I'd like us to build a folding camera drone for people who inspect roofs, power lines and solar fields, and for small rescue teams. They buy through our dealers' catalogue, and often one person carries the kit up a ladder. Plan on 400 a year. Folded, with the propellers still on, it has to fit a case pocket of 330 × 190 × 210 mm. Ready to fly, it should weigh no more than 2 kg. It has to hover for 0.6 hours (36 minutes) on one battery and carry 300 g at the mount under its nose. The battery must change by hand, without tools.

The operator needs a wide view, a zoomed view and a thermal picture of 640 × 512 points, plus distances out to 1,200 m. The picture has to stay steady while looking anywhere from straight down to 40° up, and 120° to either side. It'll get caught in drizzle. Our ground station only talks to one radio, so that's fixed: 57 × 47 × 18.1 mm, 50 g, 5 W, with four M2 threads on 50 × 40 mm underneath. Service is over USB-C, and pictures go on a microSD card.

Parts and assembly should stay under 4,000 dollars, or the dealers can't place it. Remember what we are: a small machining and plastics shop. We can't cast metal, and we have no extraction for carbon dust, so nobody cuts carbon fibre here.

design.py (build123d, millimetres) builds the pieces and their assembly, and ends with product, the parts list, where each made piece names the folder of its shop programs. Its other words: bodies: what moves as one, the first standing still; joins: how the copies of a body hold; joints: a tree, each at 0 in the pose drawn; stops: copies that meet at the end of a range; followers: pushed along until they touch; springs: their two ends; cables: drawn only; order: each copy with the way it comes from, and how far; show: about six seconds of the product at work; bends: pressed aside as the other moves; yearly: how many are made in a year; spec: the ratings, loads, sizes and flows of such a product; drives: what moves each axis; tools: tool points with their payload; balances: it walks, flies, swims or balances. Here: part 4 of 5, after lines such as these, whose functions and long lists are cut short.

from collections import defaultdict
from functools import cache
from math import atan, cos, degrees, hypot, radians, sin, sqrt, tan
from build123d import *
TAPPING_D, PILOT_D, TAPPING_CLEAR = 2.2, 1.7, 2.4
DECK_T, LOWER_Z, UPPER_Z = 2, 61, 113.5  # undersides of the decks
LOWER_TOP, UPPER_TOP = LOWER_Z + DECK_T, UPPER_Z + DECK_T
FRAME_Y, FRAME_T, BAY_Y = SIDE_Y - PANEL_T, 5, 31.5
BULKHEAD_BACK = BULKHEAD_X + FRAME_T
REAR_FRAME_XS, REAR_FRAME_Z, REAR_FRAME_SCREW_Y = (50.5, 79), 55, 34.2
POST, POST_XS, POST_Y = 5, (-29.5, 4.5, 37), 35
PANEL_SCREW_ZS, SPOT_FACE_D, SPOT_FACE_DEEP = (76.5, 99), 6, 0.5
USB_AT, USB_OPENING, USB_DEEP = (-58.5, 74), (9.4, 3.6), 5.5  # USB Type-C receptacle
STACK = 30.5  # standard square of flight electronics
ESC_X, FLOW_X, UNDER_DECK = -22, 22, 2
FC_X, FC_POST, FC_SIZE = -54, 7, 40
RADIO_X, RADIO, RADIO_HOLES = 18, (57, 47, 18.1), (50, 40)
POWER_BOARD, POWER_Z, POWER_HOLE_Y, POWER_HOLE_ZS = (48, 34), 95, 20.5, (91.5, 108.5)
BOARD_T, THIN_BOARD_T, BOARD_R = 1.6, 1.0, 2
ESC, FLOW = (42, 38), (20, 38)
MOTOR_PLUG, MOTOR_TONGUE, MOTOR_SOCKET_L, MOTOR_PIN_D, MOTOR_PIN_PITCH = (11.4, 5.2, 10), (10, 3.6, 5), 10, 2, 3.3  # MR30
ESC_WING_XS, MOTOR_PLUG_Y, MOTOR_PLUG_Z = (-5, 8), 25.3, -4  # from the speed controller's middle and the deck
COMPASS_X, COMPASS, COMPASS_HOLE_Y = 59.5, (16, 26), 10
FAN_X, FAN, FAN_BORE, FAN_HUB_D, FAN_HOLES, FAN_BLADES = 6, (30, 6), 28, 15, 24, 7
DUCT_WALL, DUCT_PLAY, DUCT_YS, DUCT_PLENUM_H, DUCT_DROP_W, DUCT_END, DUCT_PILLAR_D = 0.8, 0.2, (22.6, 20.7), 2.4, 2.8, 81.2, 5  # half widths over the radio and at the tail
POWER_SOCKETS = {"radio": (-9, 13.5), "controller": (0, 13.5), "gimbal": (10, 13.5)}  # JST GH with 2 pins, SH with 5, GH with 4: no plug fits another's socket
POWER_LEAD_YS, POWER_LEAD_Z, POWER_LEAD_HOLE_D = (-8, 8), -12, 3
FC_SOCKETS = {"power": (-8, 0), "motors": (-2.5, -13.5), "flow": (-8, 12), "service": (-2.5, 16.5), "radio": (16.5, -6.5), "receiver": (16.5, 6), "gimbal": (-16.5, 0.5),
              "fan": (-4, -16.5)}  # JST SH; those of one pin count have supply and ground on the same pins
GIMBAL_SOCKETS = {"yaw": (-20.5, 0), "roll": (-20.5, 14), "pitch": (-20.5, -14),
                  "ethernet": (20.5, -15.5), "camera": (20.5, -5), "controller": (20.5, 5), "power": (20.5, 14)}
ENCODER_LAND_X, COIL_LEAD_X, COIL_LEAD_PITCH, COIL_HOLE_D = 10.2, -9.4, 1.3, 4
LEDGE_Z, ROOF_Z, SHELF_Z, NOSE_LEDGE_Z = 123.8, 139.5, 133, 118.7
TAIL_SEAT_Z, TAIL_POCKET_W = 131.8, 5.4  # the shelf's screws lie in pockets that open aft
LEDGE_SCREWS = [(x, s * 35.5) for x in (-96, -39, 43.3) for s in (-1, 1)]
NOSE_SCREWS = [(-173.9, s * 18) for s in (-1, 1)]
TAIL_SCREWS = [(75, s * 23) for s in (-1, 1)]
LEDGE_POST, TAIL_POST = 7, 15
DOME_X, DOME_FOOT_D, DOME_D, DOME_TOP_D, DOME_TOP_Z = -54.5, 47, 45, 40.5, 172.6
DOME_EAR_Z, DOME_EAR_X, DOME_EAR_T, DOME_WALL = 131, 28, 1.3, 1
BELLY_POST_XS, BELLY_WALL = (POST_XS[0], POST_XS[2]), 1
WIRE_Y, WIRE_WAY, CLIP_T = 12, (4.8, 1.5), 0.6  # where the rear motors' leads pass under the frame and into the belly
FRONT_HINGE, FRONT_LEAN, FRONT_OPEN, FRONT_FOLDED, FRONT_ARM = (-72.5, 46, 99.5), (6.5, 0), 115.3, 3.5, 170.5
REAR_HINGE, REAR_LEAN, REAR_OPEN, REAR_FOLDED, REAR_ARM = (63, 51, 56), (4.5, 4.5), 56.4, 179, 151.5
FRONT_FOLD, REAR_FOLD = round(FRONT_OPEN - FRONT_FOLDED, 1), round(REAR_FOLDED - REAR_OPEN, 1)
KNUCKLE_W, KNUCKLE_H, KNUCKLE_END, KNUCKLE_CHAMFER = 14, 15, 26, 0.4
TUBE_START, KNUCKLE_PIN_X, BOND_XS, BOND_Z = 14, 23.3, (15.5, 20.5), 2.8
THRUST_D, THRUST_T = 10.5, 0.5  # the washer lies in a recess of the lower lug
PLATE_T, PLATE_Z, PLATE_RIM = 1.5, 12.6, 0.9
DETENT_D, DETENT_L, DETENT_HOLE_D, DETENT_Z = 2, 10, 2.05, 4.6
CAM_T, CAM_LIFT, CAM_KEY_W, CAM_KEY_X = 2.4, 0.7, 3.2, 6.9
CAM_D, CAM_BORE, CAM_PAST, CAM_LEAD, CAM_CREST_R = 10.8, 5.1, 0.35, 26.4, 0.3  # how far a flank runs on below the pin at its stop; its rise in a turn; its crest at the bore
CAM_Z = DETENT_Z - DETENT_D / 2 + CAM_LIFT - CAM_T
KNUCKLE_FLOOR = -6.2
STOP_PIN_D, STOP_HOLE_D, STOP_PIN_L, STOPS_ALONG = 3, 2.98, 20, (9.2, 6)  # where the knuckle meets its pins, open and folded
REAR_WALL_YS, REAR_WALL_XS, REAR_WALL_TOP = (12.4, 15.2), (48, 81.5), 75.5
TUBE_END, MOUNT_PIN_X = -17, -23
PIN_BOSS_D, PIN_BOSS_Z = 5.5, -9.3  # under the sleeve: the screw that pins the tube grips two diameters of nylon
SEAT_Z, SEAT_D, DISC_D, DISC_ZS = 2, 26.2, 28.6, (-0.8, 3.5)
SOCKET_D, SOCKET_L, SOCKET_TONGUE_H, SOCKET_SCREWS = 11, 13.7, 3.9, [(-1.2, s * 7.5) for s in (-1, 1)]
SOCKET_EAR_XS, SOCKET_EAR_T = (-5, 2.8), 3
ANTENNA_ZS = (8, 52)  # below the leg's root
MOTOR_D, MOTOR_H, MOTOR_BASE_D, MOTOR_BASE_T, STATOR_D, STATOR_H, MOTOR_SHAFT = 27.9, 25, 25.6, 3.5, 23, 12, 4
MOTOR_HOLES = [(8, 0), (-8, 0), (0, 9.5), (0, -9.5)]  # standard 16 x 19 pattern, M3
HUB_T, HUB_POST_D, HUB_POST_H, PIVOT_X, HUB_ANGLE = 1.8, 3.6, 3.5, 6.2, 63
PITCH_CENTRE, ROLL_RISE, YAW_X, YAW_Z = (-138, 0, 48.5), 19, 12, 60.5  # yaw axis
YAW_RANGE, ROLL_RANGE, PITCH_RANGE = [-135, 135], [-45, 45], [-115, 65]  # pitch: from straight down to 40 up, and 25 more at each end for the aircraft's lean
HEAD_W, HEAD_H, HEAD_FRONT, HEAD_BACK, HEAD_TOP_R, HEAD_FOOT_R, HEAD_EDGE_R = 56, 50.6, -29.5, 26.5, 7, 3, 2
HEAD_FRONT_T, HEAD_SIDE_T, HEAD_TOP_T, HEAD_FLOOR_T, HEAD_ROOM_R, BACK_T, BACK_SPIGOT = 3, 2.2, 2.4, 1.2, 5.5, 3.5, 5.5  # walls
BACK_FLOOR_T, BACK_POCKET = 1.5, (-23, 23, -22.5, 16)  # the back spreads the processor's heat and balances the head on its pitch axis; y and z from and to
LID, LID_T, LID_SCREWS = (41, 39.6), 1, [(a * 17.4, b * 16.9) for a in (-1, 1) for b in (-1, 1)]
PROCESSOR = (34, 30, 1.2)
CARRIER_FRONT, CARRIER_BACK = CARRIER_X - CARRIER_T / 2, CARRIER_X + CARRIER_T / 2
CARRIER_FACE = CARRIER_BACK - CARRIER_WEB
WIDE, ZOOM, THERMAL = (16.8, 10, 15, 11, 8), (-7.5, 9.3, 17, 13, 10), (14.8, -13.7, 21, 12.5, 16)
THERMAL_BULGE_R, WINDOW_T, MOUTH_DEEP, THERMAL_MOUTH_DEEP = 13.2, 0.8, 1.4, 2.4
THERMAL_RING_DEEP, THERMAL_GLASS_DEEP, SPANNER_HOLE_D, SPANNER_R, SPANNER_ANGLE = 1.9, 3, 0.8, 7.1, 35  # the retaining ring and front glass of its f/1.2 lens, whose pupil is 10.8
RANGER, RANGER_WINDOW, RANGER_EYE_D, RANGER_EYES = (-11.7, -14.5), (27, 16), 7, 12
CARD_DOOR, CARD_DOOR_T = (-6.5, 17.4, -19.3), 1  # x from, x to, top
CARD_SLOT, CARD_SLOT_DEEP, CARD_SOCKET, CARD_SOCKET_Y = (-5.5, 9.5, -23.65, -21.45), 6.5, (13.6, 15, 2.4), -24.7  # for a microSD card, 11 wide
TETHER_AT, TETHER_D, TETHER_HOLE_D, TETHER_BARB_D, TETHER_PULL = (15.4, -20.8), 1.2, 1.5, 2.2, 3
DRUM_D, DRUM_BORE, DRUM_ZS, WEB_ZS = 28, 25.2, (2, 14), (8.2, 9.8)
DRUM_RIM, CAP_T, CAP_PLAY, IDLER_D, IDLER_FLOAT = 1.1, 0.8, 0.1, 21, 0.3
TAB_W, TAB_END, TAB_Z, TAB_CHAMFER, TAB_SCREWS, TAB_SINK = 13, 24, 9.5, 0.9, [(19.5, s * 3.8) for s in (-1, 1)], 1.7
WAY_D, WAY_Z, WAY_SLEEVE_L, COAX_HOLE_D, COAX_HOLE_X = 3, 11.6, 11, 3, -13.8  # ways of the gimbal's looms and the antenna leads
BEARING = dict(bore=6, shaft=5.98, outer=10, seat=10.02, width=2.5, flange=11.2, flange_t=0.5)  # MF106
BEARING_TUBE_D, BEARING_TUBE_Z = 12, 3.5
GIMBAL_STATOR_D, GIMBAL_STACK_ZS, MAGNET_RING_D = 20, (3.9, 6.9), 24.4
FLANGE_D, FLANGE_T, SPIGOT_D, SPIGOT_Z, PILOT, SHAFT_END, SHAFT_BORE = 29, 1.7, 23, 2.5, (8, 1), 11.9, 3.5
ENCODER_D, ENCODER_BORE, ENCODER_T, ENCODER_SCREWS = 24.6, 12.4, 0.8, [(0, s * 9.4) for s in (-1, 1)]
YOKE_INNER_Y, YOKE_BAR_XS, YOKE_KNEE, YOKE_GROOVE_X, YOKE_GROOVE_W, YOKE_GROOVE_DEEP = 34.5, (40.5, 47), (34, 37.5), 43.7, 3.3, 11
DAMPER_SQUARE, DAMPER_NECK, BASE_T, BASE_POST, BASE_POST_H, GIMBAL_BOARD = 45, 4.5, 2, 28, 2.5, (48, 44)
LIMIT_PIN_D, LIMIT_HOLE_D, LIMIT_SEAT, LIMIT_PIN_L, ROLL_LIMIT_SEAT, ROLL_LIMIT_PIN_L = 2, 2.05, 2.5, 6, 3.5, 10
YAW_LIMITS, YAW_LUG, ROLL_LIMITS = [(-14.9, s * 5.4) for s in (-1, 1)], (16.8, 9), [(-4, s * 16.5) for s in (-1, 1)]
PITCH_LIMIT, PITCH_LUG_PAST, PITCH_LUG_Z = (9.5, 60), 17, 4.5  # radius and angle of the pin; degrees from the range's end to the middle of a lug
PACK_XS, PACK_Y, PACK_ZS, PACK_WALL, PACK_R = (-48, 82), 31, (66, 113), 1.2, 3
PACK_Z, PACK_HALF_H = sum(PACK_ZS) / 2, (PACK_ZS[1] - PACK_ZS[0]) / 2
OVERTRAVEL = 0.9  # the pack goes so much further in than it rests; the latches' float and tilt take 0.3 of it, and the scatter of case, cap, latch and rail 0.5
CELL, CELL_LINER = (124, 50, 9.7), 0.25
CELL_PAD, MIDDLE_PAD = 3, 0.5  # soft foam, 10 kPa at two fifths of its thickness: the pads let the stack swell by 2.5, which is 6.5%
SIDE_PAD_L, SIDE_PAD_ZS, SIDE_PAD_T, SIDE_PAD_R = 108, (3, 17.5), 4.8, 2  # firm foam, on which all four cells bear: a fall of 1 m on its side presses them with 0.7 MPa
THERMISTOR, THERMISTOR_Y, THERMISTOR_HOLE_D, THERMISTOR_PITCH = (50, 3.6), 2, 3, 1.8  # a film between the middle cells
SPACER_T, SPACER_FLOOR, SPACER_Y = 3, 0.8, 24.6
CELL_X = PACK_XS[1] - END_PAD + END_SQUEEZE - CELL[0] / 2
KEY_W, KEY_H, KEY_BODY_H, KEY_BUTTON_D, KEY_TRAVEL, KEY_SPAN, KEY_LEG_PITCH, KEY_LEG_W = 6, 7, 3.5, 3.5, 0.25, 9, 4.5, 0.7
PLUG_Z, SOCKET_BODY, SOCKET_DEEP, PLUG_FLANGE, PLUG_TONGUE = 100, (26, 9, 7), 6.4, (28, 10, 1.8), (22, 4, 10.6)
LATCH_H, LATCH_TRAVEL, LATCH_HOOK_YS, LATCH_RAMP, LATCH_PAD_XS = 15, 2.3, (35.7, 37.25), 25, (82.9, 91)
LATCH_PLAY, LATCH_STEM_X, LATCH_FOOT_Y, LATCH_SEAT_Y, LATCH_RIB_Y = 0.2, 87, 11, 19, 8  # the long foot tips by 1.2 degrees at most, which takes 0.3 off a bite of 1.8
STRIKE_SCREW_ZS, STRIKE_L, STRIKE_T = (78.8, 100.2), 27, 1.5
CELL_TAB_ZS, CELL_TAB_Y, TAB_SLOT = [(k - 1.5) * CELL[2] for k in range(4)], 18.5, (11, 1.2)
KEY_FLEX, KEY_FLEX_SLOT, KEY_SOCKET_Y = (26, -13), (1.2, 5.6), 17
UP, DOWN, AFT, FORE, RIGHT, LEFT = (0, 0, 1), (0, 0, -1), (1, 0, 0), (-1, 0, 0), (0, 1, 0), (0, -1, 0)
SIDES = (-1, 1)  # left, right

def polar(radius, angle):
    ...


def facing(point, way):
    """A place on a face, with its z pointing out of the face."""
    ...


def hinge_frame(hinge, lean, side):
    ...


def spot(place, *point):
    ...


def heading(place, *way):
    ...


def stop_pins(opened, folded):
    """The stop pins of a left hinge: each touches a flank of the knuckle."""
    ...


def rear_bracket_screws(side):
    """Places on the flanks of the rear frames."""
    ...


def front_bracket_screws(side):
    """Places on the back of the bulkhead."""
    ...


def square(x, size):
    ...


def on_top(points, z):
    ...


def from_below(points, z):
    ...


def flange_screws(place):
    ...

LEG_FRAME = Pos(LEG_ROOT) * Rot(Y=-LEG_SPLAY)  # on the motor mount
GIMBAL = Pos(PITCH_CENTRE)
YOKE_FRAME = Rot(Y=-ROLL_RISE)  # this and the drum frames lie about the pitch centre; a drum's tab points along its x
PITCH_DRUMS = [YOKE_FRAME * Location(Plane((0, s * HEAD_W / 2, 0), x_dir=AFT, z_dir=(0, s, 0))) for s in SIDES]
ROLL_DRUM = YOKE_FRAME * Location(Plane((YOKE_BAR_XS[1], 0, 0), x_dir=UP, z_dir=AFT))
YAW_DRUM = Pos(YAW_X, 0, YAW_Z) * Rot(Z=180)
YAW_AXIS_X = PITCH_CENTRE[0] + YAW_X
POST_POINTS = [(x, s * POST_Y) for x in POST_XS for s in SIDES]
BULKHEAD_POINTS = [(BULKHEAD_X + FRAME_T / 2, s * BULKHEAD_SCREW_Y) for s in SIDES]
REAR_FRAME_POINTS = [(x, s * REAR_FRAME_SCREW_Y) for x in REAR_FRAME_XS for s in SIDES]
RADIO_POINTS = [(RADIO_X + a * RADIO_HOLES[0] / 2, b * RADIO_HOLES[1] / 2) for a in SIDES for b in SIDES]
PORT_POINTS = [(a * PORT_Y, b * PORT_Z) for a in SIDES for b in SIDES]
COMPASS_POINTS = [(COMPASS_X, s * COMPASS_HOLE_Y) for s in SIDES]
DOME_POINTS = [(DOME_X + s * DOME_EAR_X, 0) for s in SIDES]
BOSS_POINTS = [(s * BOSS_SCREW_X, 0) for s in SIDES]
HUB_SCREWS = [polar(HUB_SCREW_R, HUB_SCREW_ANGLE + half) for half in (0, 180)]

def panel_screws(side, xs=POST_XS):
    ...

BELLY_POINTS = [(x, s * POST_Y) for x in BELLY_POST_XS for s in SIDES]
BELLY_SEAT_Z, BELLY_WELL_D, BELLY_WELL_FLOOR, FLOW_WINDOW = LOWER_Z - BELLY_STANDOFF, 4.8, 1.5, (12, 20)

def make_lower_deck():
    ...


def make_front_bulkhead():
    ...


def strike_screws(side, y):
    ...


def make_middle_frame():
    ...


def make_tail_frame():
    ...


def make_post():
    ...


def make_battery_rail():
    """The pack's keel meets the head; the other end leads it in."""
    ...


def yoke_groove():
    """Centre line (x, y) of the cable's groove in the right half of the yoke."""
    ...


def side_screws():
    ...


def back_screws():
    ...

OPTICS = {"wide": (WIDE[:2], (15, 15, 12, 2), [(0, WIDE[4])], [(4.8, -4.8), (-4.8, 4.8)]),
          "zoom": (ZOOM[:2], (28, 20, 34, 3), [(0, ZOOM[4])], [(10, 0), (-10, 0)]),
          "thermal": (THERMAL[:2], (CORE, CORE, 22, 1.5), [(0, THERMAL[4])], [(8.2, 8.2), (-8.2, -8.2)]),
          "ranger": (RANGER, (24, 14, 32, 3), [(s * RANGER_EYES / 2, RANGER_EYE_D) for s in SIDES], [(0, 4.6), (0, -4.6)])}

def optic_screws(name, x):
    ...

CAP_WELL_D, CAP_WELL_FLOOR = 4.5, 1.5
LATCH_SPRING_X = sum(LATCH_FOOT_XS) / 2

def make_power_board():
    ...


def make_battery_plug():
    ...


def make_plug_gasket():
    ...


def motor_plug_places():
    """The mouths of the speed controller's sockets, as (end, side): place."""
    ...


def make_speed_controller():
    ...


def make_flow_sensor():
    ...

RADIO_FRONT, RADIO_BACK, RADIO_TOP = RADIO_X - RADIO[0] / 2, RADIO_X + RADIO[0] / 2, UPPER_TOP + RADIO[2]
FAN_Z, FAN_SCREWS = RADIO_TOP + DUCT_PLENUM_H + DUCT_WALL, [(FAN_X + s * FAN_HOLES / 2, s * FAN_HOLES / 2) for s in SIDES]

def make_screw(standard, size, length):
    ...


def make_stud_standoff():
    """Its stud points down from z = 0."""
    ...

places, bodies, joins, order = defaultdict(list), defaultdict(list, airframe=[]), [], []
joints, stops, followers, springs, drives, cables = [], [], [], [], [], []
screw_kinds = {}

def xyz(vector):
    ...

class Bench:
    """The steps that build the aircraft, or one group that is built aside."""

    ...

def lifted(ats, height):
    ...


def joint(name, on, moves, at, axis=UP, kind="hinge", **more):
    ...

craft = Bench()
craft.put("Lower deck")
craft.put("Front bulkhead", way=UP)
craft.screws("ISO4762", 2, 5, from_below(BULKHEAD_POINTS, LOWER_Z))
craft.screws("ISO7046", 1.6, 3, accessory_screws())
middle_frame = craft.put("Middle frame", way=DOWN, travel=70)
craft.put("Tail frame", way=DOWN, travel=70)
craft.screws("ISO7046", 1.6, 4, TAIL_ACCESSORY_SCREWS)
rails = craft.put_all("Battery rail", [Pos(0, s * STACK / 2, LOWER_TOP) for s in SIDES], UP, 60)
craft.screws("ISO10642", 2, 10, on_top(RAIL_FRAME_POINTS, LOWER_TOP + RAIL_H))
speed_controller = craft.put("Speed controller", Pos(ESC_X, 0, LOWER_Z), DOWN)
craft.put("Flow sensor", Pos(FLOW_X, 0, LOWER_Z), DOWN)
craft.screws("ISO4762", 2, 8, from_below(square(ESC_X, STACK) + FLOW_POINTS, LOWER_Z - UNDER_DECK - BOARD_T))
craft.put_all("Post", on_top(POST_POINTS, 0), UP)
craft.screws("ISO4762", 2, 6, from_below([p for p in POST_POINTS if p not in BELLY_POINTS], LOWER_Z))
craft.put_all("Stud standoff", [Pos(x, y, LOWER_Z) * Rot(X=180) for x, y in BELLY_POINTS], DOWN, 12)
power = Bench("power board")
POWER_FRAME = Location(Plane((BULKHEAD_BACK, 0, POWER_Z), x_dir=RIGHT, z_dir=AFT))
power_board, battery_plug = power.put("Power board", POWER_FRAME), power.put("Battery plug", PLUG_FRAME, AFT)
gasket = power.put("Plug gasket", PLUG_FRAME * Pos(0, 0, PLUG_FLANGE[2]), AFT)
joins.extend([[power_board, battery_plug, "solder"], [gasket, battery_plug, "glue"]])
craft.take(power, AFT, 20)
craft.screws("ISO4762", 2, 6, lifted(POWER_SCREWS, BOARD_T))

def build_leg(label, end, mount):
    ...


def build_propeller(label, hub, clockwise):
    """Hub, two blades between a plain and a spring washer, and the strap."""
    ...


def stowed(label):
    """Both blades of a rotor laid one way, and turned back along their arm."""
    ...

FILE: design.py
def build_arm(end, side, hinge, lean, opened, folded, length):
    label, hand = f"{end} {'left' if side < 0 else 'right'}", "Left" if side < 0 else "Right"
    body, rotor = f"{label} arm", f"{label} rotor"
    seat = hinge_frame(hinge, lean, side)
    root = seat * Rot(Z=side * opened)
    mount, up, out = root * Pos(length, 0, 0), heading(seat, *UP), heading(root, *AFT)

    bracket = Bench(f"{label} bracket")
    fork = bracket.put(f"{hand} {end} bracket", seat)
    pins = bracket.put_all("Stop pin", [seat * Pos(x, -side * y, -STOP_PIN_L / 2) for x, y in stop_pins(opened, folded)], -up, 25)
    joins.extend([pin, fork, "press"] for pin in pins)
    bracket.put("Lower thrust washer", seat * Pos(0, 0, -KNUCKLE_H / 2 - THRUST_T), up, 25)
    if end == "front":
        craft.take(bracket, FORE)
        craft.screws("ISO7380", 3, 10, front_bracket_screws(side))
    else:
        craft.take(bracket, heading(seat, 0, side, 0))
        craft.screws("ISO7380", 2.5, 8, lifted(rear_bracket_screws(side), REAR_WALL_YS[1] - REAR_WALL_YS[0]))

    arm = Bench(body, body)
    knuckle = arm.put("Knuckle", root)
    tube = arm.put(f"{end.title()} tube", root, out, 16)
    mount_copy = arm.put("Motor mount", mount, out, 18)
    joins.extend([tube, end_piece, "glue"] for end_piece in (knuckle, mount_copy))
    arm.screws("ISO4762", 2, 3, [root * facing((KNUCKLE_PIN_X, 0, -KNUCKLE_H / 2), DOWN)])
    arm.screws("ISO4762", 2, 5, [mount * facing((MOUNT_PIN_X, 0, PIN_BOSS_Z), DOWN)])
    clockwise = (end == "front") == (side < 0)
    motor = mount * Pos(0, 0, SEAT_Z)
    bell = motor * Rot(Z=HUB_ANGLE if clockwise else -HUB_ANGLE)
    base, bell_copy = arm.stand("Motor base", motor), arm.stand("Motor bell", bell, rotor)
    arm.step([base, arm.stand("Motor windings", motor), bell_copy], up)
    arm.screws("ISO7380", 3, 6, [mount * at for at in from_below(MOTOR_HOLES, DISC_ZS[0])])
    arm.take(build_leg(label, end, mount), heading(mount * LEG_FRAME, *DOWN), 12)
    arm.screws("ISO4762", 2, 8, [mount * LEG_FRAME * at for at in from_below(SOCKET_SCREWS, -SOCKET_EAR_T)])
    spring = arm.put("Hinge spring", root * Pos(0, 0, KNUCKLE_FLOOR), up)
    cam_copy = arm.put(f"{hand} {end} cam", root * Pos(0, 0, CAM_Z), up, 12, f"{label} cam")
    craft.take(arm, out, 30)

    # The cross pin drops into the cam's valleys and so clocks the hinge pin; the plate's screws then draw the spring down.
    spindle = Bench(f"{label} hinge pin")
    hinge_pin, detent = spindle.put("Hinge pin", seat), spindle.put("Cross pin", seat * facing((0, -DETENT_L / 2, DETENT_Z), RIGHT), heading(seat, *RIGHT), 12)
    joins.append([detent, hinge_pin, "glue"])  # retaining compound
    craft.take(spindle, up)
    craft.put("Hinge plate", seat * Pos(0, 0, PLATE_Z), up)
    craft.screws("ISO10642", 2, 6, [seat * at for at in on_top(BOSS_POINTS, PLATE_Z + PLATE_T)])

    fold = REAR_FOLD if end == "rear" else FRONT_FOLD
    rear = label.replace("front", "rear")
    first = stowed(label) if end == "rear" else {**stowed(label), **stowed(rear), f"{rear} fold": REAR_FOLD}
    joint(f"{label} fold", "airframe", body, seat, (0, 0, side if folded > opened else -side), range=[0, fold], holds_by=[detent, cam_copy], lifted=True, after=first)
    stops.extend({"joint": f"{label} fold", "at": at, "between": [knuckle, pin]} for at, pin in zip((0, fold), pins))
    joint(f"{label} cam", body, f"{label} cam", seat, kind="slide", range=[-CAM_LIFT, CAM_PAST])
    followers.append({"joint": f"{label} cam", "between": [cam_copy, detent], "toward": 1})
    springs.append({"copy": spring, "from": [body, xyz(spot(root, 0, 0, KNUCKLE_FLOOR))], "to": [f"{label} cam", xyz(spot(root, 0, 0, CAM_Z))]})
    joint(rotor, body, rotor, motor, DOWN if clockwise else UP)
    drives.append({"joint": rotor, "by": [base, bell_copy], "rated": 0.14, "peak": 0.24, "speed": 48000})  # 0.012 N m/A at 12 and 20 A; 8,000 rpm
    return label, side, root, mount, bell * Pos(0, 0, MOTOR_H), clockwise


ARMS = [build_arm("rear", s, REAR_HINGE, REAR_LEAN, REAR_OPEN, REAR_FOLDED, REAR_ARM) for s in SIDES]
ARMS += [build_arm("front", s, FRONT_HINGE, FRONT_LEAN, FRONT_OPEN, FRONT_FOLDED, FRONT_ARM) for s in SIDES]
MOTOR_SOCKETS = {key: Pos(ESC_X, 0, LOWER_Z) * mouth for key, mouth in motor_plug_places().items()}
joins.extend([craft.put("Motor plug", mouth, heading(mouth, *UP), 6), speed_controller, "press"] for mouth in MOTOR_SOCKETS.values())
joins.extend([clip, middle_frame, "glue"] for clip in craft.put_all("Lead clip", [Pos(REAR_FRAME_XS[0], s * WIRE_Y, REAR_FRAME_Z) for s in SIDES], DOWN, 10))


# ---- Gimbal
motor_shafts = {}


def fit_limit_pins(bench, piece, at, points, seat, link):
    pins = bench.put_all(piece, [at * place for place in on_top(points, -seat)], heading(at, *UP), 12)
    joins.extend([pin, link, "glue"] for pin in pins)


def fit_flex_sleeve(bench, mouth, link):
    joins.append([bench.put("Flex grommet", mouth, heading(mouth, *UP), WAY_SLEEVE_L + 1), link, "glue"])


def fit_hub(bench, at, motor=True):
    """The hub goes on the link that the motor drives; it takes the magnet ring or, as the idler's, the pitch axis's limit pin."""
    up = heading(at, *UP)
    hub = bench.put("Gimbal hub", at, up)
    bench.screws("ISO10642", 2, 5, flange_screws(at * Pos(0, 0, SPIGOT_Z)))
    if motor:
        motor_shafts[bench.body] = hub
        magnets = bench.put("Gimbal magnet ring", at, up)
        joins.append([magnets, hub, "glue"])
        return magnets
    fit_limit_pins(bench, "Limit pin", at * Pos(0, 0, SPIGOT_Z), [polar(*PITCH_LIMIT)], LIMIT_SEAT, hub)


def fit_drum(bench, piece, at, driven, motor=True):
    """The bearings, stator and encoder board go in the drum."""
    up, down = heading(at, *UP), heading(at, *DOWN)
    housing = bench.put(piece, at)
    lower = at * Pos(0, 0, BEARING_TUBE_Z + IDLER_FLOAT * (not motor)) * Rot(X=180)
    for seat, way in [(at * Pos(0, 0, WEB_ZS[1]), up)] * motor + [(lower, down)]:
        outer, inner = bench.stand("Bearing outer ring", seat), bench.stand("Bearing inner ring", seat, driven)
        bench.step([outer, inner], way, 15)
        joins.append([outer, housing, "glue"])  # retaining compound
        if motor:
            joins.append([inner, motor_shafts[driven], "glue"])  # it cures under the ring nut's preload; the idler's ring stays dry
    if motor:
        stator = bench.put("Gimbal stator", at, down, 15)
        joins.append([stator, housing, "glue"])
        joins.append([bench.put("Coil grommet", at * Pos(COIL_LEAD_X, 0, WEB_ZS[1] - 0.1), up, 10), housing, "glue"])
        bench.put("Encoder board", at * Pos(0, 0, WEB_ZS[1]), up, 15)
        bench.screws("ISO4762", 1.6, 2.5, [at * place for place in on_top(ENCODER_SCREWS, WEB_ZS[1] + ENCODER_T)])
        return housing, stator
    return housing, None


def close_drum(bench, at, driven):
    """The ring nut preloads the bearings, is set with thread-locker and carries the encoder's magnet."""
    seat, up = at * Pos(0, 0, WEB_ZS[1] + BEARING["flange_t"]), heading(at, *UP)
    nut = bench.put("Ring nut", seat, up, 10, driven)
    joins.extend([other, nut, "glue"] for other in (motor_shafts[driven], bench.put("Encoder magnet", seat, up, 10, driven)))


def build_drum(name, body, at, driven, motor=True):
    group = Bench(f"{name} drum", body)
    housing, stator = fit_drum(group, "Drum housing" if motor else "Idler housing", at, driven, motor)
    fit_flex_sleeve(group, at * facing((TAB_END, 0, WAY_Z), AFT), housing)
    return group, housing, stator, heading(at, *UP)


def axis(name, on, moves, at, span, motor, way=UP):
    joint(name, on, moves, at, way, range=span)
    drives.append({"joint": name, "by": motor, "rated": 0.02, "peak": 0.05, "speed": 180})  # direct: 0.034 N m/A at 0.6 and 1.5 A


# The gimbal is wired from the head upward, while each joint is still open. Only the looms' bare ends pass the shafts; they get their plugs at the top.
optics = Bench("optics", "head")
optics.put("Camera carrier", GIMBAL)
for piece, kind in (("Wide camera", "wide"), ("Zoom camera", "zoom"), ("Rangefinder", "ranger")):
    optics.put(piece, GIMBAL, AFT)
    optics.screws("ISO7046", 1.6, 4, [GIMBAL * at for at in optic_screws(kind, CARRIER_FACE)])
thermal_camera = optics.stand("Thermal camera", GIMBAL)
optics.step([thermal_camera, optics.stand("Thermal window", GIMBAL * facing((HEAD_FRONT + THERMAL_GLASS_DEEP, *THERMAL[:2]), AFT))], AFT)
optics.screws("ISO7046", 1.6, 4, [GIMBAL * at for at in optic_screws("thermal", CARRIER_FACE)])

head = Bench("head", "head")
shell = head.put("Head shell", GIMBAL)
for piece, (y, z, *_) in (("Wide window", WIDE), ("Zoom window", ZOOM)):
    joins.append([head.put(piece, GIMBAL * facing((HEAD_FRONT + MOUTH_DEEP, y, z), AFT), FORE, 10), shell, "glue"])
joins.append([head.put("Rangefinder window", GIMBAL * Pos(HEAD_FRONT + 0.2, *RANGER), FORE, 10), shell, "glue"])
head.take(optics, AFT, 60)
head.screws("ISO7046", 1.6, 4, [GIMBAL * at for at in side_screws()])
joins.append([thermal_camera, shell, "glue"])  # a bead of sealant round its barrel, against rain
CARD_FRAME = GIMBAL * Pos(sum(CARD_SLOT[:2]) / 2, CARD_SOCKET_Y, HEAD_FLOOR_T - HEAD_H / 2)
card_socket = head.stand("Card socket", CARD_FRAME)
head.step([card_socket], path=[[0, 5, 0], [40, 0, 0]])
joins.append([card_socket, shell, "glue"])
pitch_magnets = fit_hub(head, GIMBAL * PITCH_DRUMS[0])
fit_hub(head, GIMBAL * PITCH_DRUMS[1], motor=False)
back = Bench("head back", "head")
PROCESSOR_FRAME = GIMBAL * Location(Plane((HEAD_BACK + BACK_T - BACK_FLOOR_T, 0, 0), x_dir=RIGHT, z_dir=FORE))
joins.append([back.put("Head back", GIMBAL), back.put("Video processor", PROCESSOR_FRAME, FORE), "glue"])
head.wire("plug the flexes and the camera loom in on the video processor, and draw the loom's bare end out through the idler's shaft")
head.take(back, AFT, 12)
head.screws("ISO7046", 1.6, 4, [GIMBAL * at for at in back_screws()])
DOOR_FRAME = GIMBAL * Location(Plane.XZ.offset(HEAD_W / 2 - CARD_DOOR_T))
door = head.put("Card door", DOOR_FRAME, LEFT, 10, "card door")

cradle, open_drums = Bench("yoke and head", "yoke"), []
fit_limit_pins(cradle, "Roll limit pin", GIMBAL * ROLL_DRUM, ROLL_LIMITS, ROLL_LIMIT_SEAT, cradle.put("Yoke", GIMBAL * YOKE_FRAME))
cradle.take(head, heading(YOKE_FRAME, *FORE), 70)
for name, at, motor in (("pitch", GIMBAL * PITCH_DRUMS[0], True), ("idler", GIMBAL * PITCH_DRUMS[1], False)):
    group, housing, stator, outward = build_drum(name, "yoke", at, "head", motor)
    cradle.wire("lead the pitch loom in through the drum's tab and solder it on the encoder board" if motor else "pass the camera loom through the idler's bearing and tab")
    cradle.take(group, outward, 15)
    cradle.screws("ISO4762", 1.6, 5, [at * place for place in on_top(TAB_SCREWS, DRUM_ZS[1] - TAB_SINK)])
    if motor:
        close_drum(cradle, at, "head")
        pitch_motor = [stator, pitch_magnets]
    open_drums.append(("Drum cap" if motor else "Idler cap", at, housing, "yoke"))
cradle.wire("lay both looms in the yoke's grooves and pass them through the roll shaft")
roll_magnets = fit_hub(cradle, GIMBAL * ROLL_DRUM)
LID_Z = HEAD_H / 2 - LID_T + 0.3
cradle.wire("set the camera loom's slack in the head")
cradle.put("Head lid", GIMBAL * Pos(0, 0, LID_Z), UP, body="head")
cradle.screws("ISO7046", 1.6, 3, [GIMBAL * at for at in on_top(LID_SCREWS, LID_Z + LID_T)], "head")

gimbal, at = Bench("gimbal", "yaw arm"), GIMBAL * ROLL_DRUM
yaw_arm = gimbal.put("Yaw arm", GIMBAL)
fit_limit_pins(gimbal, "Limit pin", GIMBAL * YAW_DRUM, YAW_LIMITS, LIMIT_SEAT, yaw_arm)
fit_flex_sleeve(gimbal, at * facing((TAB_END + 0.1, 0, WAY_Z), FORE), yaw_arm)
group, housing, roll_stator, outward = build_drum("roll", "yaw arm", at, "yoke")
gimbal.take(group, outward, 15)
gimbal.screws("ISO4762", 1.6, 6, [at * place for place in on_top(TAB_SCREWS, DRUM_ZS[1] - TAB_SINK)])
gimbal.take(cradle, -outward, 15)
close_drum(gimbal, at, "yoke")
open_drums.append(("Drum cap", at, housing, "yaw arm"))
gimbal.wire("solder the roll loom on its encoder board; push all three looms up through the tab and the yaw arm, and through the yaw shaft")
yaw_magnets = fit_hub(gimbal, GIMBAL * YAW_DRUM)

base = Bench("gimbal base")
base_copy, yaw_stator = fit_drum(base, "Gimbal base", GIMBAL * YAW_DRUM, "yaw arm")
gimbal.take(base, UP, 20)
close_drum(gimbal, GIMBAL * YAW_DRUM, "yaw arm")
GIMBAL_BOARD_Z = PITCH_CENTRE[2] + YAW_Z + DRUM_ZS[1] + BASE_POST_H
gimbal.wire("solder the yaw loom on its encoder board; crimp the other three looms into their plugs")
gimbal.put("Gimbal board", Pos(YAW_AXIS_X, 0, GIMBAL_BOARD_Z), UP, body="airframe")
gimbal.screws("ISO4762", 2, 5, on_top(square(YAW_AXIS_X, BASE_POST), GIMBAL_BOARD_Z + BOARD_T), "airframe")
gimbal.wire("plug the four looms in on the gimbal board, and run all three axes and the cameras")
for piece, at, housing, body in open_drums:
    joins.append([gimbal.put(piece, at, heading(at, *UP), 8, body), housing, "glue"])  # on adhesive film, prised off for service
axis("yaw", "airframe", "yaw arm", GIMBAL * YAW_DRUM, YAW_RANGE, [yaw_stator, yaw_magnets])
axis("roll", "yaw arm", "yoke", GIMBAL * ROLL_DRUM, ROLL_RANGE, [roll_stator, roll_magnets])
axis("pitch", "yoke", "head", GIMBAL, PITCH_RANGE, pitch_motor, RIGHT)
joint("card door", "head", "card door", DOOR_FRAME * Pos(TETHER_AT), kind="turn-slide", range={"slide": [0, TETHER_PULL], "turn": [0, 90]}, holds_by=[door, shell],
      after={"card door.slide": TETHER_PULL})
stops.extend({"joint": "card door.slide", "at": end, "between": [door, shell]} for end in (0, TETHER_PULL))

# ---- Upper deck with flight controller, radio, fan and compass; the gimbal slides in whole and drops onto its dampers
deck = Bench("upper deck")
deck_copy = deck.put("Upper deck")

deck.put_all("Short standoff", on_top(LEDGE_SCREWS, UPPER_TOP), UP)
deck.screws("ISO4762", 2, 5, from_below(LEDGE_SCREWS, UPPER_Z))
deck.put_all("Long standoff", on_top(TAIL_SCREWS, UPPER_TOP), UP)
deck.put_all("Soft standoff", on_top(square(FC_X, STACK), UPPER_TOP), UP)
radio = deck.put("Radio", Pos(RADIO_X, 0, UPPER_TOP), UP)
deck.screws("ISO10642", 2, 5, from_below(TAIL_SCREWS + RADIO_POINTS, UPPER_Z))
cooler = Bench("fan and duct")
joins.append([cooler.put("Radio duct"), radio, "glue"])  # on adhesive film, which seals it to the outer fins
cooler.put("Fan", Pos(FAN_X, 0, FAN_Z), UP)
cooler.screws("ISO4762", 2, 5, from_below(FAN_SCREWS, FAN_Z - DUCT_WALL))
deck.take(cooler, UP)
deck.put_all("Short standoff", on_top(COMPASS_POINTS, UPPER_TOP + LEDGE_POST), UP)
deck.screws("ISO10642", 2, 12, from_below(COMPASS_POINTS, UPPER_Z))
COMPASS_Z = UPPER_TOP + 2 * LEDGE_POST  # far from the battery's plug, the gimbal's magnets and the fan
deck.put("Compass", Pos(COMPASS_X, 0, COMPASS_Z), UP)
deck.screws("ISO4762", 2, 4, on_top(COMPASS_POINTS, COMPASS_Z + THIN_BOARD_T))
deck.screws("ISO10642", 2, 4, from_below(square(FC_X, STACK), UPPER_Z))
deck.put("Flight controller", Pos(FC_X, 0, UPPER_TOP + FC_POST), UP)
deck.screws("ISO4762", 2, 4, on_top(square(FC_X, STACK), UPPER_TOP + FC_POST + BOARD_T))
dampers = deck.put_all("Damper", on_top(square(YAW_AXIS_X, DAMPER_SQUARE), UPPER_TOP), UP, 10)
joins.extend([damper, plate, "snap"] for damper in dampers for plate in (deck_copy, base_copy))
craft.take(deck, UP)
craft.screws("ISO4762", 2, 5, on_top(BULKHEAD_POINTS, UPPER_TOP))
craft.screws("ISO4762", 2, 6, on_top(POST_POINTS + REAR_FRAME_POINTS, UPPER_TOP))
craft.take(gimbal, path=[[0, 0, 3.6], [-120, 0, 0]])

# ---- Covers
craft.put("Left panel", way=LEFT, travel=12)
panel = Bench("right panel")
SERVICE_PORT = Location(Plane((USB_AT[0], FRAME_Y, USB_AT[1]), x_dir=AFT, z_dir=RIGHT))
joins.append([panel.put("Right panel"), panel.put("Service port", SERVICE_PORT, LEFT, 8), "glue"])
craft.wire("pass the service port's lead up through the deck's window")
craft.take(panel, RIGHT, 12)
for s in SIDES:
    craft.screws("ISO10642", 2, 6, panel_screws(s, BELLY_POST_XS))
    craft.screws("ISO4762", 2, 6, lifted(panel_screws(s, POST_XS[1:2]), -SPOT_FACE_DEEP))
craft.step([craft.stand("Belly cover", Location())], path=[[0, 0, -8.5], [-5, 0, 0], [0, 0, -20]])
craft.screws("ISO4762", 2, 4, from_below(BELLY_POINTS, BELLY_SEAT_Z - BELLY_WELL_FLOOR))
top = Bench("top cover")
cover_copy = top.put("Top cover")
joins.append([top.put("Dome", Pos(DOME_X, 0, 0), DOWN, 70), cover_copy, "glue"])  # bedded in sealant all round, against rain
top.put("Satellite receiver", Pos(DOME_X, 0, DOME_EAR_Z), DOWN, 60)
top.screws("TAPPING", TAPPING_D, 8, from_below(DOME_POINTS, DOME_EAR_Z - BOARD_T))
craft.wire("plug the service port's lead, the gimbal and the satellite receiver in, all from above")
craft.take(top, UP, 40)
craft.screws("ISO4762", 2, 4, on_top(LEDGE_SCREWS, LEDGE_Z) + on_top(TAIL_SCREWS, TAIL_SEAT_Z))
craft.screws("ISO4762", 2, 8, on_top(NOSE_SCREWS, NOSE_LEDGE_Z))
craft.put_all("Lock nut", [Pos(x, y, UPPER_Z) * Rot(180, 0, 30) for x, y in NOSE_SCREWS], DOWN, 8)

# ---- Propellers
for label, _, _, _, hub, clockwise in ARMS:
    craft.take(build_propeller(label, hub, clockwise), heading(hub, *UP))
    craft.screws("ISO10642", 2, 5, [hub * at for at in on_top(HUB_SCREWS, HUB_T)], f"{label} rotor")

# ---- Battery. The stack is bonded, padded on all six sides and soldered to its board; then it slides into the case, whose windows are closed beforehand.
PACK = Pos(0, 0, PACK_Z)
PACK_NOSE = Location(Plane((PACK_XS[0], 0, PACK_Z), x_dir=LEFT, z_dir=FORE))
PACK_TAIL = Location(Plane((PACK_XS[1], 0, PACK_Z), x_dir=RIGHT, z_dir=AFT))
stack, layers, height = Bench("cell stack", "battery"), [], PACK_Z - MIDDLE_PAD / 2 - 2 * CELL[2] - CELL_PAD
half_stack = [("Cell pad", CELL_PAD), ("Cell", CELL[2]), ("Cell", CELL[2])]
for piece, thickness in (*half_stack, ("Middle pad", MIDDLE_PAD), *half_stack[::-1]):
    if piece == "Middle pad":
        joins.append([stack.put("Cell thermistor", Pos(CELL_X, 0, height), UP), layers[-1], "glue"])
    layers.append(stack.put(piece, Pos(CELL_X, 0, height), UP if layers else None))
    height += thickness
joins.extend([above, below, "glue"] for below, above in zip(layers, layers[1:]))
for s in SIDES:
    flank = Location(Plane((CELL_X, s * CELL[1] / 2, PACK_Z), x_dir=AFT, z_dir=(0, s, 0)))
    liner = stack.put("Cell liner", flank, (0, s, 0))
    joins.append([liner, layers[2], "glue"])
    joins.extend([pad, liner, "glue"] for pad in stack.put_all("Side pad", [flank * Pos(0, 0, CELL_LINER) * Rot(Z=half) for half in (0, 180)], (0, s, 0)))
end_pads = [stack.put("End pad", Location(Plane((CELL_X + s * CELL[0] / 2, 0, PACK_Z), x_dir=(0, s, 0), z_dir=(s, 0, 0))), (s, 0, 0)) for s in SIDES]
joins.extend([pad, layers[2], "glue"] for pad in end_pads)
manager = Bench("battery board", "battery")
battery_board = manager.put("Battery board", PACK_NOSE)
joins.append([battery_board, manager.put("Battery socket", PACK_NOSE * Pos(0, PLUG_Z - PACK_Z, BOARD_T), FORE), "solder"])
spacer = manager.put("Board spacer", PACK_NOSE * Pos(0, 0, -SPACER_T), AFT)
stack.take(manager, FORE)
joins.extend([spacer, other, "glue"] for other in (battery_board, end_pads[0]))
pack = Bench("battery", "battery")
case = pack.put("Pack case", PACK)
for piece, wall, turns in (("Wide skin", PACK_HALF_H, (0, 180)), ("Narrow skin", PACK_Y, (90, 270))):
    skins = pack.put_all(piece, [PACK * Rot(X=turn) * Pos(0, 0, PACK_WALL - wall) for turn in turns], FORE, 135)
    joins.extend([skin, case, "glue"] for skin in skins)  # on adhesive film
pack.wire("solder the cells' tabs and the thermistor's leads on the outer face of the battery board")
pack.take(stack, FORE, 135)
nose_cap = pack.put("Pack nose cap", PACK_NOSE, FORE)
pack.screws("TAPPING", TAPPING_D, 9.5, [PACK_NOSE * at for at in on_top(PORT_POINTS, BOARD_T + CAP_WELL_FLOOR)])
keys = Bench("key board", "battery")
KEY = PACK_TAIL * Pos(0, 0, THIN_BOARD_T)
key_board, key_body = keys.put("Key board", PACK_TAIL), keys.stand("Key body", KEY)
keys.step([key_body, keys.stand("Key button", KEY, "key")], AFT)
joins.append([key_board, key_body, "solder"])
joint("key", "battery", "key", KEY * Pos(0, 0, KEY_H), DOWN, "slide", range=[0, KEY_TRAVEL])
pack.take(keys, AFT)
tail = Bench("tail cap", "battery")
tail_cap = tail.put("Pack tail cap", PACK_TAIL)
latches = []
for s, name in zip(SIDES, ("left latch", "right latch")):
    at, sprung = PACK * Rot(X=90 - 90 * s), Bench(name, name)
    latches.append(sprung.put("Latch", at))
    spring = sprung.put("Latch spring", at * facing((LATCH_SPRING_X, LATCH_RIB_Y, 0), RIGHT), (0, -s, 0), 15, "battery")
    tail.take(sprung, FORE, 15)
    joint(name, "battery", name, at * Pos(LATCH_SPRING_X, LATCH_SEAT_Y, 0), LEFT, "slide", range=[0, LATCH_TRAVEL])
    stops.extend({"joint": name, "at": end, "between": [latches[-1], tail_cap]} for end in (0, LATCH_TRAVEL))
    springs.append({"copy": spring, "from": ["battery", xyz(spot(at, LATCH_SPRING_X, LATCH_RIB_Y, 0))], "to": [name, xyz(spot(at, LATCH_SPRING_X, LATCH_SEAT_Y, 0))]})
pack.take(tail, AFT)
pack.screws("TAPPING", TAPPING_D, 9.5, [PACK_TAIL * at for at in on_top(PORT_POINTS, THIN_BOARD_T + CAP_WELL_FLOOR)])
craft.take(pack, AFT, 150)
# The strikes have a fixed place, so that every pack fits every aircraft. A pack is pushed in past its rest until the hooks spring out; the gasket then presses it back on them.
strikes = [craft.put("Latch strike", Location(Plane((REAR_FRAME_XS[1], s * FRAME_Y, PACK_Z), x_dir=AFT, z_dir=(0, s, 0))), (0, s, 0)) for s in SIDES]
craft.screws("ISO4762", 2, 6, [at for s in SIDES for at in strike_screws(s, FRAME_Y + STRIKE_T)])
joint("battery", "airframe", "battery", PACK, AFT, "slide", range=[-OVERTRAVEL, 145], comes_out=True, holds_by=[latches[0], strikes[0]],
      after={"left latch": LATCH_TRAVEL, "right latch": LATCH_TRAVEL})
stops.append({"joint": "battery", "at": -OVERTRAVEL, "between": [case, rails[0]]})
order.extend(craft.steps)


# ================================================================ cables
# Rails
#   Pack, 13.2 to 16.8 V, 37.5 A: four cells in series -> battery board (60 A of fuses, protection switches, shunt, balancing, isolated CAN) -> socket -> plug on the power board.
#   The pack's monitor reads the thermistor between the cells, and feeds its own processor; switched off, it draws microamperes until the key wakes it.
#   Its switches close only while the aircraft's plug, or a charger's, bridges the socket's two presence contacts.
#   From the power board: pack volts to the speed controller (two 12 AWG leads), and through 2 A fuses to the radio (0.4 A) and the gimbal board (1.5 A).
#   5 V, 2 A: step-down on the power board -> flight controller -> the radio's fan (0.1 A), and by a diode its logic, the satellite receiver, compass and flow sensor.
#   The service port feeds that logic by a second diode, and nothing else. 3.3 V: regulators on each controller board.
# Drives and sensors
#   Four rotor motors, 20 A peak: one 30 A channel of the speed controller each, by a keyed plug and three 20 AWG PTFE leads through hinge and tube; back-EMF sensing, no brake.
#   Hover takes 18 A from the pack at 5,000 rpm. The pack reports by CAN, and a divider on the power board gives its volts a second way.
#   The flight controller keeps the pack under 37.5 A, which gives 29 N of thrust, and 31 N on a full pack;
#   one rotor takes its peak only to steer, while the opposite one slows.
#   Three gimbal motors, 1.5 A peak: a 2.5 A bridge each on the gimbal board, by a loom each (two contacts and two wires a phase) to the encoder boards,
#   whose Hall sensors read the ring magnets. The gimbal's processor keeps their sum under its fuse.
#   Cameras, rangefinder and card socket: flexes to the video processor. Its supply, its Ethernet to the radio, and the serial line that takes its inertial
#   sensor's readings to the gimbal board go by the camera loom through the three hollow shafts.
#   Stop: the flight controller's disarm command stops the rotors; the battery's key opens the protection switches and cuts every drive.
WORLD = Location()
PHASE_D, COAX_D, POWER_D, LOOM_D, THIN_LOOM_D, FINE_LOOM_D, FLEX_T, COIL_LEAD_D, TAB_T = 1.4, 0.81, 3.4, 1.6, 1.2, 1, 0.3, 0.4, 0.2
FLEX, WIRE = "#b8741a plastic", "black rubber"


def through(body, frame, *rows):
    """Points of a cable's way in a frame: (point, direction) or, for a row of leads, (point, direction, step to the next lead)."""
    return [(body, spot(frame, *row[0]), heading(frame, *row[1]).normalized(), heading(frame, *(row[2] if len(row) > 2 else (0, 0, 0)))) for row in rows]


def cable(d, way, finish=WIRE, leads=(0,)):
    cables.extend({"d": d, "finish": finish, "through": [[body, xyz(point + step * k), xyz(direction)] for body, point, direction, step in way]} for k in leads)


def fixed(*rows):
    return through("airframe", WORLD, *rows)


def mirrored(s, *rows):
    return [[(x, s * y, z) for x, y, z in row] for row in rows]


def socket(frame, place, height):
    return tuple(spot(frame, *place, height))


ESC_FRONT, ESC_Z = ESC_X - ESC[0] / 2, LOWER_Z - UNDER_DECK - BOARD_T / 2
FC_FRAME, GIMBAL_BOARD_FRAME = Pos(FC_X, 0, UPPER_TOP + FC_POST), Pos(YAW_AXIS_X, 0, GIMBAL_BOARD_Z)
ACROSS, ABOVE, PLUGGED = (0, 1.5, 0), (0, 0, 1.5), BOARD_T + 1.2

# ---- Motor leads and antenna leads. They slide in their braid round the hinge's barrel; what a fold gives back goes into a free bow inside the frame.
for label, side, root, mount, _, _ in ARMS:
    body, front = f"{label} arm", label.startswith("front")
    seat = hinge_frame(*((FRONT_HINGE, FRONT_LEAN) if front else (REAR_HINGE, REAR_LEAN)), side)
    inner = -side if front else side  # the flank toward which the arm folds
    in_mount = through(body, mount, *mirrored(inner, ((-10.2, 0, 3.6), FORE, ACROSS), ((-21, 0, 1), FORE, ACROSS), ((-32, 0, 1), FORE, ACROSS)))
    in_knuckle = through(body, root, *mirrored(inner, ((23, -0.5, 0.7), FORE, ABOVE), ((16, 0.2, 0.7), (-1, 0.2, 0), ABOVE), ((9.9, 6.4, 0.7), (-0.55, 0.83, 0), ABOVE)))
    plug = spot(MOTOR_SOCKETS[label.split()[0], side], 0, 0, MOTOR_PLUG[2]).X, MOTOR_PLUG_Y, LOWER_Z + MOTOR_PLUG_Z
    inward, pins = (0, -1.5, 0), (0, -MOTOR_PIN_PITCH, 0)
    if front:
        inboard = through("airframe", seat, *mirrored(-side, ((13, 13, 0.7), RIGHT, ABOVE)))
        to_controller = fixed(*mirrored(side, ((-59.5, 23, 91), DOWN, inward), ((-59.5, 27, 78), DOWN, inward), ((-58, MOTOR_PLUG_Y, 66), DOWN, inward), (plug, AFT, pins)))
    else:
        under_frame = REAR_FRAME_Z - WIRE_WAY[1] / 2
        inboard = through("airframe", seat, *mirrored(-side, ((-8.6, 10.5, 0.7), (0.3, 1, 0), ABOVE), ((-5.5, 16, 0.7), (0.7, 0.7, 0), ABOVE)))
        to_controller = fixed(*mirrored(side, ((71, 21, 57), LEFT, ABOVE), ((63, WIRE_Y, 55.5), FORE, (0, -1.1, 1.1)), ((54, WIRE_Y, under_frame), FORE, inward),
                                        ((40, WIRE_Y, under_frame), FORE, inward), ((27, 22.5, under_frame), (-1, 0.6, 0), (-0.8, -1.3, 0)), (plug, FORE, pins)))
    cable(PHASE_D, in_mount + in_knuckle + inboard + to_controller, leads=(-1, 0, 1))
    if front:
        in_leg = through(body, mount * LEG_FRAME, ((0, 0, -ANTENNA_ZS[0]), UP), ((-1, 0, 0.2), (-0.5, 0, 1)), ((-3.6, 0, 1.5), (-1, 0, 0.3)))
        in_sleeve = through(body, mount, ((COAX_HOLE_X, 0, -7), UP), ((COAX_HOLE_X, 0, -4.4), UP), ((-17, 0, -1.6), FORE), ((-32, 0, -1.6), FORE))
        below = [(b, point - step * 1.9, direction, step) for b, point, direction, step in in_knuckle + inboard]
        to_radio = fixed(*mirrored(side, ((-56.5, 26, 91), LEFT), ((-56.5, 20.5, 98), UP), ((-56.5, 20.5, 114), UP), ((-51.5, 20.5, 117.5), AFT), ((RADIO_FRONT, 20.5, 120), AFT)))
        cable(COAX_D, in_leg + in_sleeve + below + to_radio)

# ---- Supply and signals in the fuselage
for y, colour in zip(POWER_LEAD_YS, ("#b3261e plastic", WIRE)):
    cable(POWER_D, fixed(((BULKHEAD_BACK + BOARD_T + POWER_D / 2, y, POWER_Z + POWER_LEAD_Z), DOWN), ((-60, y, 67), (0.35, 0, -1)), ((ESC_FRONT, y, ESC_Z), AFT)), colour)
from_power = {name: (socket(POWER_FRAME, place, PLUGGED), UP) for name, place in POWER_SOCKETS.items()}
under_fc = {name: socket(FC_FRAME, place, 0) for name, place in FC_SOCKETS.items()}
on_fc = {name: socket(FC_FRAME, place, PLUGGED) for name, place in FC_SOCKETS.items()}
on_gimbal = {name: socket(GIMBAL_BOARD_FRAME, place, PLUGGED) for name, place in GIMBAL_SOCKETS.items()}
cable(THIN_LOOM_D, fixed(from_power["controller"], ((-62.7, 0, 113), UP), ((-57, 2, 117), AFT), ((-44, 4.5, 117), AFT), ((-39.5, 0, 117), LEFT), ((-44, -4.5, 117), FORE),
                         ((-57, -2, 117.5), FORE), (under_fc["power"], UP)))  # long enough to be plugged in before the deck goes down
cable(THIN_LOOM_D, fixed(from_power["radio"], ((-62.7, -9, 113), UP), ((-57.7, -9, 118), AFT), ((-34, -9, 118), AFT), ((RADIO_FRONT, -14, 120), AFT)))
cable(THIN_LOOM_D, fixed(from_power["gimbal"], ((-62.7, 10, 113), UP), ((-67.7, 10, 118), FORE), ((-78, 10, 118), FORE), (on_gimbal["power"], FORE)))
cable(LOOM_D, fixed((under_fc["motors"], DOWN), ((-57.5, -17.5, 105), DOWN), ((-57.5, -16, 88), DOWN), ((-57, -1.3, 67), DOWN), ((ESC_FRONT, -1.3, ESC_Z), AFT)))
cable(THIN_LOOM_D, fixed((under_fc["flow"], DOWN), ((-59, 17, 106), DOWN), ((-57.5, 15.5, 88), DOWN), ((-57, 1.3, 67), DOWN), ((-46, 1.3, 60), AFT), ((0, 1.3, 60), AFT),
                         ((FLOW_X - FLOW[0] / 2, 1.3, ESC_Z), AFT)))
cable(THIN_LOOM_D, fixed((on_fc["service"], RIGHT), ((-56.5, 20.5, on_fc["service"][2]), RIGHT), ((-58, 25, 120.5), (-0.3, 0, -1)), ((-62, 25, 108), DOWN), ((-62, 25, 83), DOWN),
                         ((-62, 18, 76), LEFT), ((-62, 13, 71), DOWN), ((-62, 18, 66), RIGHT),
                         ((-62, FRAME_Y - USB_DEEP, USB_AT[1]), RIGHT)))  # a service loop: the panel stands 50 off before the lead is taut
cable(FINE_LOOM_D, fixed((on_fc["fan"], LEFT), ((-58, -21, on_fc["fan"][2]), LEFT), ((-53, -26, 126), AFT), ((-31, -25.5, 128), AFT), ((-19, -16, 134.5), (0.6, 0.5, 0.6)),
                         ((FAN_X - FAN[0] / 2, -10, FAN_Z + FAN[1] / 2), AFT)))
cable(LOOM_D, fixed((on_fc["radio"], AFT), ((RADIO_FRONT, -6, 124), AFT)))
cable(THIN_LOOM_D, fixed((on_fc["receiver"], AFT), ((-24, 8, 126), (1, 0.3, 0)), ((-15, 18, 127), RIGHT), ((-25, 27, 127), FORE), ((-58, 27, 127), FORE),
                         ((-65, 20, 127), LEFT), ((-58, 13, DOME_EAR_Z - BOARD_T - 0.6), AFT)))  # a service loop: the cover lies beside the aircraft to be unplugged
cable(THIN_LOOM_D, fixed((on_fc["receiver"], AFT), ((-22, 14, 123), (0.6, 1, 0)), ((-10, 26, 122), AFT), ((47, 26, 123), AFT), ((53.5, 19, 124.5), LEFT),
                         ((53.5, 5, 125), LEFT), ((53.5, 0, COMPASS_Z), UP)))
cable(THIN_LOOM_D, fixed((on_fc["gimbal"], FORE), (on_gimbal["controller"], FORE)))
cable(LOOM_D, fixed((on_gimbal["ethernet"], AFT), ((-76, -23, 125), AFT), ((-34, -23, 125), AFT), ((RADIO_FRONT, -17, 125), AFT)))

# ---- Gimbal looms, of ten fine wires or micro-coaxial lines each. Each is soldered on its encoder board or plugged in on the video processor first, threaded upward
# as the joints are built, and crimped into its plug at the gimbal board. They lie untied in the shafts and under the board, so that they twist freely.
ENCODER_TOP, OVER_NUT = WEB_ZS[1] + ENCODER_T, (SHAFT_END + DRUM_ZS[1] - CAP_T) / 2
ROLL, YAW, YOKE = GIMBAL * ROLL_DRUM, GIMBAL * YAW_DRUM, GIMBAL * YOKE_FRAME
UNDER_BOARD, U_TURN = -BASE_POST_H / 2 - 0.3, 3


def round_board_edge(name):
    """From a socket of the gimbal board round its edge, and inward beneath it."""
    x, y = GIMBAL_SOCKETS[name]
    way, inward = (1 if x > 0 else -1), (1 if y < 0 else -1)
    edge, middle = way * (GIMBAL_BOARD[0] / 2 + 1), (PLUGGED + UNDER_BOARD) / 2
    return through("airframe", GIMBAL_BOARD_FRAME, ((x, y, PLUGGED), (way, 0, 0)), ((edge, y, PLUGGED), (way, 0, 0)),
                   ((edge + way * U_TURN, y + inward * 2.5, middle), (0, inward, -0.9)), ((edge, y + inward * 5, UNDER_BOARD), (-way, 0, 0)))


def down_yaw_arm(name, x, y):
    """From the gimbal board through the yaw shaft, along the arm and through the roll drum's tab; x and y place it in the shaft."""
    way, shaft = (1 if GIMBAL_SOCKETS[name][0] > 0 else -1), Pos(YAW_AXIS_X, 0, PITCH_CENTRE[2] + YAW_Z)
    return (round_board_edge(name) + through("airframe", GIMBAL_BOARD_FRAME, ((x + way * 3.2, y, UNDER_BOARD), (-way, 0, 0)))
            + through("yaw arm", shaft, ((x, y, SHAFT_END - 0.5), DOWN), ((x - 0.4, y, 1.2), DOWN), ((x + 2.8, y * 1.5, -1.8), AFT), ((25, y * 1.5, -1.3), AFT))
            + through("yaw arm", ROLL, ((37, -y, WAY_Z + x), FORE), ((13, -y, WAY_Z + x), FORE)))


def along_yoke(s, drum):
    """Out of the roll shaft, along the groove and through the tab of the drum on that side."""
    (tip, y), (knee, _), (x, bend), _ = yoke_groove()
    rows = [((YOKE_BAR_XS[1] - 0.5, 0.6, 0), FORE), ((x - 0.3, 3.7, 0), RIGHT), ((x, bend - 1.5, 0), RIGHT), ((x - 1.1, bend + 1.1, 0), (-1, 1, 0)),
            ((knee + 1.1, y - 1.1, 0), (-1, 1, 0)), ((knee - 1.5, y, 0), FORE)]
    return through("yoke", YOKE, *mirrored(s, *rows)) + through("yoke", drum, ((TAB_END, 0, WAY_Z), FORE), ((DRUM_BORE / 2, 0, WAY_Z), FORE))


def into_shaft(body, drum, y):
    return through(body, drum, ((7.5, y, OVER_NUT), FORE), ((2.1, y, OVER_NUT), FORE), ((-1, y, OVER_NUT - 3.1), DOWN))


PITCH_DRUM, IDLER = (GIMBAL * at for at in PITCH_DRUMS)
on_encoder = ((ENCODER_LAND_X, 0, ENCODER_TOP + FINE_LOOM_D / 2), FORE)
cable(FINE_LOOM_D, round_board_edge("yaw") + through("airframe", YAW, ((15, 3, DRUM_ZS[1] + 1), FORE), ((ENCODER_LAND_X, 0, ENCODER_TOP + FINE_LOOM_D / 2), (-0.3, -0.5, -1))))
cable(FINE_LOOM_D, down_yaw_arm("roll", -0.6, 0) + through("yaw arm", ROLL, on_encoder))
cable(FINE_LOOM_D, down_yaw_arm("pitch", 0.3, -0.55) + into_shaft("yaw arm", ROLL, 0.6) + along_yoke(-1, PITCH_DRUM) + through("yoke", PITCH_DRUM, on_encoder))
PROCESSOR_X = HEAD_BACK + BACK_T - BACK_FLOOR_T - PROCESSOR[2]
cable(FINE_LOOM_D, down_yaw_arm("camera", 0.3, 0.55) + into_shaft("yaw arm", ROLL, -0.6) + along_yoke(1, IDLER) + into_shaft("yoke", IDLER, 0)
      + through("head", GIMBAL, ((0, HEAD_W / 2 - 2, 0), LEFT), ((0, 18, 10), UP), ((6, 16, 18), AFT), ((12, 15, 6), DOWN), ((PROCESSOR_X, 14, 0), AFT)))

# ---- In the head: each flex lies in a fold, so that it is plugged in while the back is still open
for (y, z), (_, _, length, _), _, _ in OPTICS.values():
    x, end, way = CARRIER_BACK + length, max(min(y, 14), -14), 1 if z > 0 else -1
    cable(FLEX_T, through("head", GIMBAL, ((x, y, z), AFT), ((16.8, y, z + way * 1.2), (0, 0, way)), ((18, y, way * 20), AFT), ((19.2, y, way * 17), (0, 0, -way)),
                          ((20.4, end, way * 1.5), AFT), ((21.6, end, way * 4), (0, 0, way)), ((PROCESSOR_X, end, way * 12), AFT)), FLEX)
cable(FLEX_T, through("head", CARD_FRAME, ((CARD_SOCKET[0] / 2, 10, 0.4), AFT))
      + through("head", GIMBAL, ((12, -3, -23), RIGHT), ((16, 3, -20), UP), ((18, 3, -3), AFT), ((20, 3, -12), DOWN), ((PROCESSOR_X, 3, -14), AFT)), FLEX)
for body, drum_place in (("airframe", YAW), ("yaw arm", ROLL), ("yoke", PITCH_DRUM)):
    step = (0, COIL_LEAD_PITCH, 0)
    cable(COIL_LEAD_D, through(body, drum_place, ((COIL_LEAD_X + 0.4, 0, GIMBAL_STACK_ZS[1] + 0.9), UP, step), ((COIL_LEAD_X, 0, WEB_ZS[1]), (-0.3, 0, 1), step)), "copper", (-1, 0, 1))

# ---- In the battery: the cells lie alternately, so that they come in series; their tabs pass through the board and are soldered on its outer face.
# The key flex is soldered on the battery board beforehand, and is plugged in on the outer face of the key board.
CELL_GAP = CELL_X - CELL[0] / 2 - PACK_XS[0]
TAB_FOLDS = {-1: (1, -1, 1, -1), 1: (-1, 1, -1, 1)}  # down or up, for the rows from below, on each side of the board
for s, folds in TAB_FOLDS.items():
    for z, way in zip(CELL_TAB_ZS, folds):
        x = s * CELL_TAB_Y
        cable(TAB_T, through("battery", PACK_NOSE, ((x, z, -CELL_GAP), UP), ((x, z, BOARD_T - 0.4), UP), ((x, z + way * 0.8, BOARD_T + 0.3), (0, way, 0)),
                             ((x, z + way * 4.5, BOARD_T + TAB_T / 2), (0, way, 0))), "nickel")
apart = (0, THERMISTOR_PITCH / 2, 0)
cable(COIL_LEAD_D, through("battery", PACK_NOSE * Pos(THERMISTOR_Y, 0, 0), ((0, 0, -CELL_GAP), UP, (THERMISTOR_PITCH / 2, 0, 0)), ((0, 0, 0), UP, apart)), leads=SIDES)
channel = [((CELL_X + s * SIDE_PAD_L / 2, 0, -KEY_FLEX[1]), AFT) for s in SIDES]
cable(FLEX_T, through("battery", Pos(0, KEY_FLEX[0], PACK_Z + KEY_FLEX[1]), ((PACK_XS[0], 0, 0), AFT), *channel, ((PACK_XS[1] - 0.5, 0, 0), AFT),
                      ((PACK_XS[1] + 2, 0, 0), AFT), ((PACK_XS[1] + 5.5, -1.5, 0), LEFT),
                      ((PACK_XS[1] + THIN_BOARD_T + 1, KEY_SOCKET_Y + 4 - KEY_FLEX[0], 0), (-0.5, -1, 0))), FLEX)


def copies(piece, shape):
    return [at * shape for at in places[piece]]


def screws(piece):
    return copies(piece, make_screw(*screw_kinds[piece]))


if __name__ == "__main__":
    assembly = Compound(children=[
        *copies("Lower deck", make_lower_deck()),  # Lower deck
        *copies("Front bulkhead", make_front_bulkhead()),  # Front bulkhead
        *copies("Middle frame", make_middle_frame()),  # Middle frame
        *copies("Tail frame", make_tail_frame()),  # Tail frame
        *copies("Battery rail", make_battery_rail()),  # Battery rail
        *copies("Speed controller", make_speed_controller()),  # Speed controller
        *copies("Flow sensor", make_flow_sensor()),  # Flow sensor
        *copies("Post", make_post()),  # Post
        *copies("Stud standoff", make_stud_standoff()),  # Stud standoff
        *copies("Power board", make_power_board()),  # Power board
        *copies("Battery plug", make_battery_plug()),  # Battery plug
        *copies("Plug gasket", make_plug_gasket()),  # Plug gasket
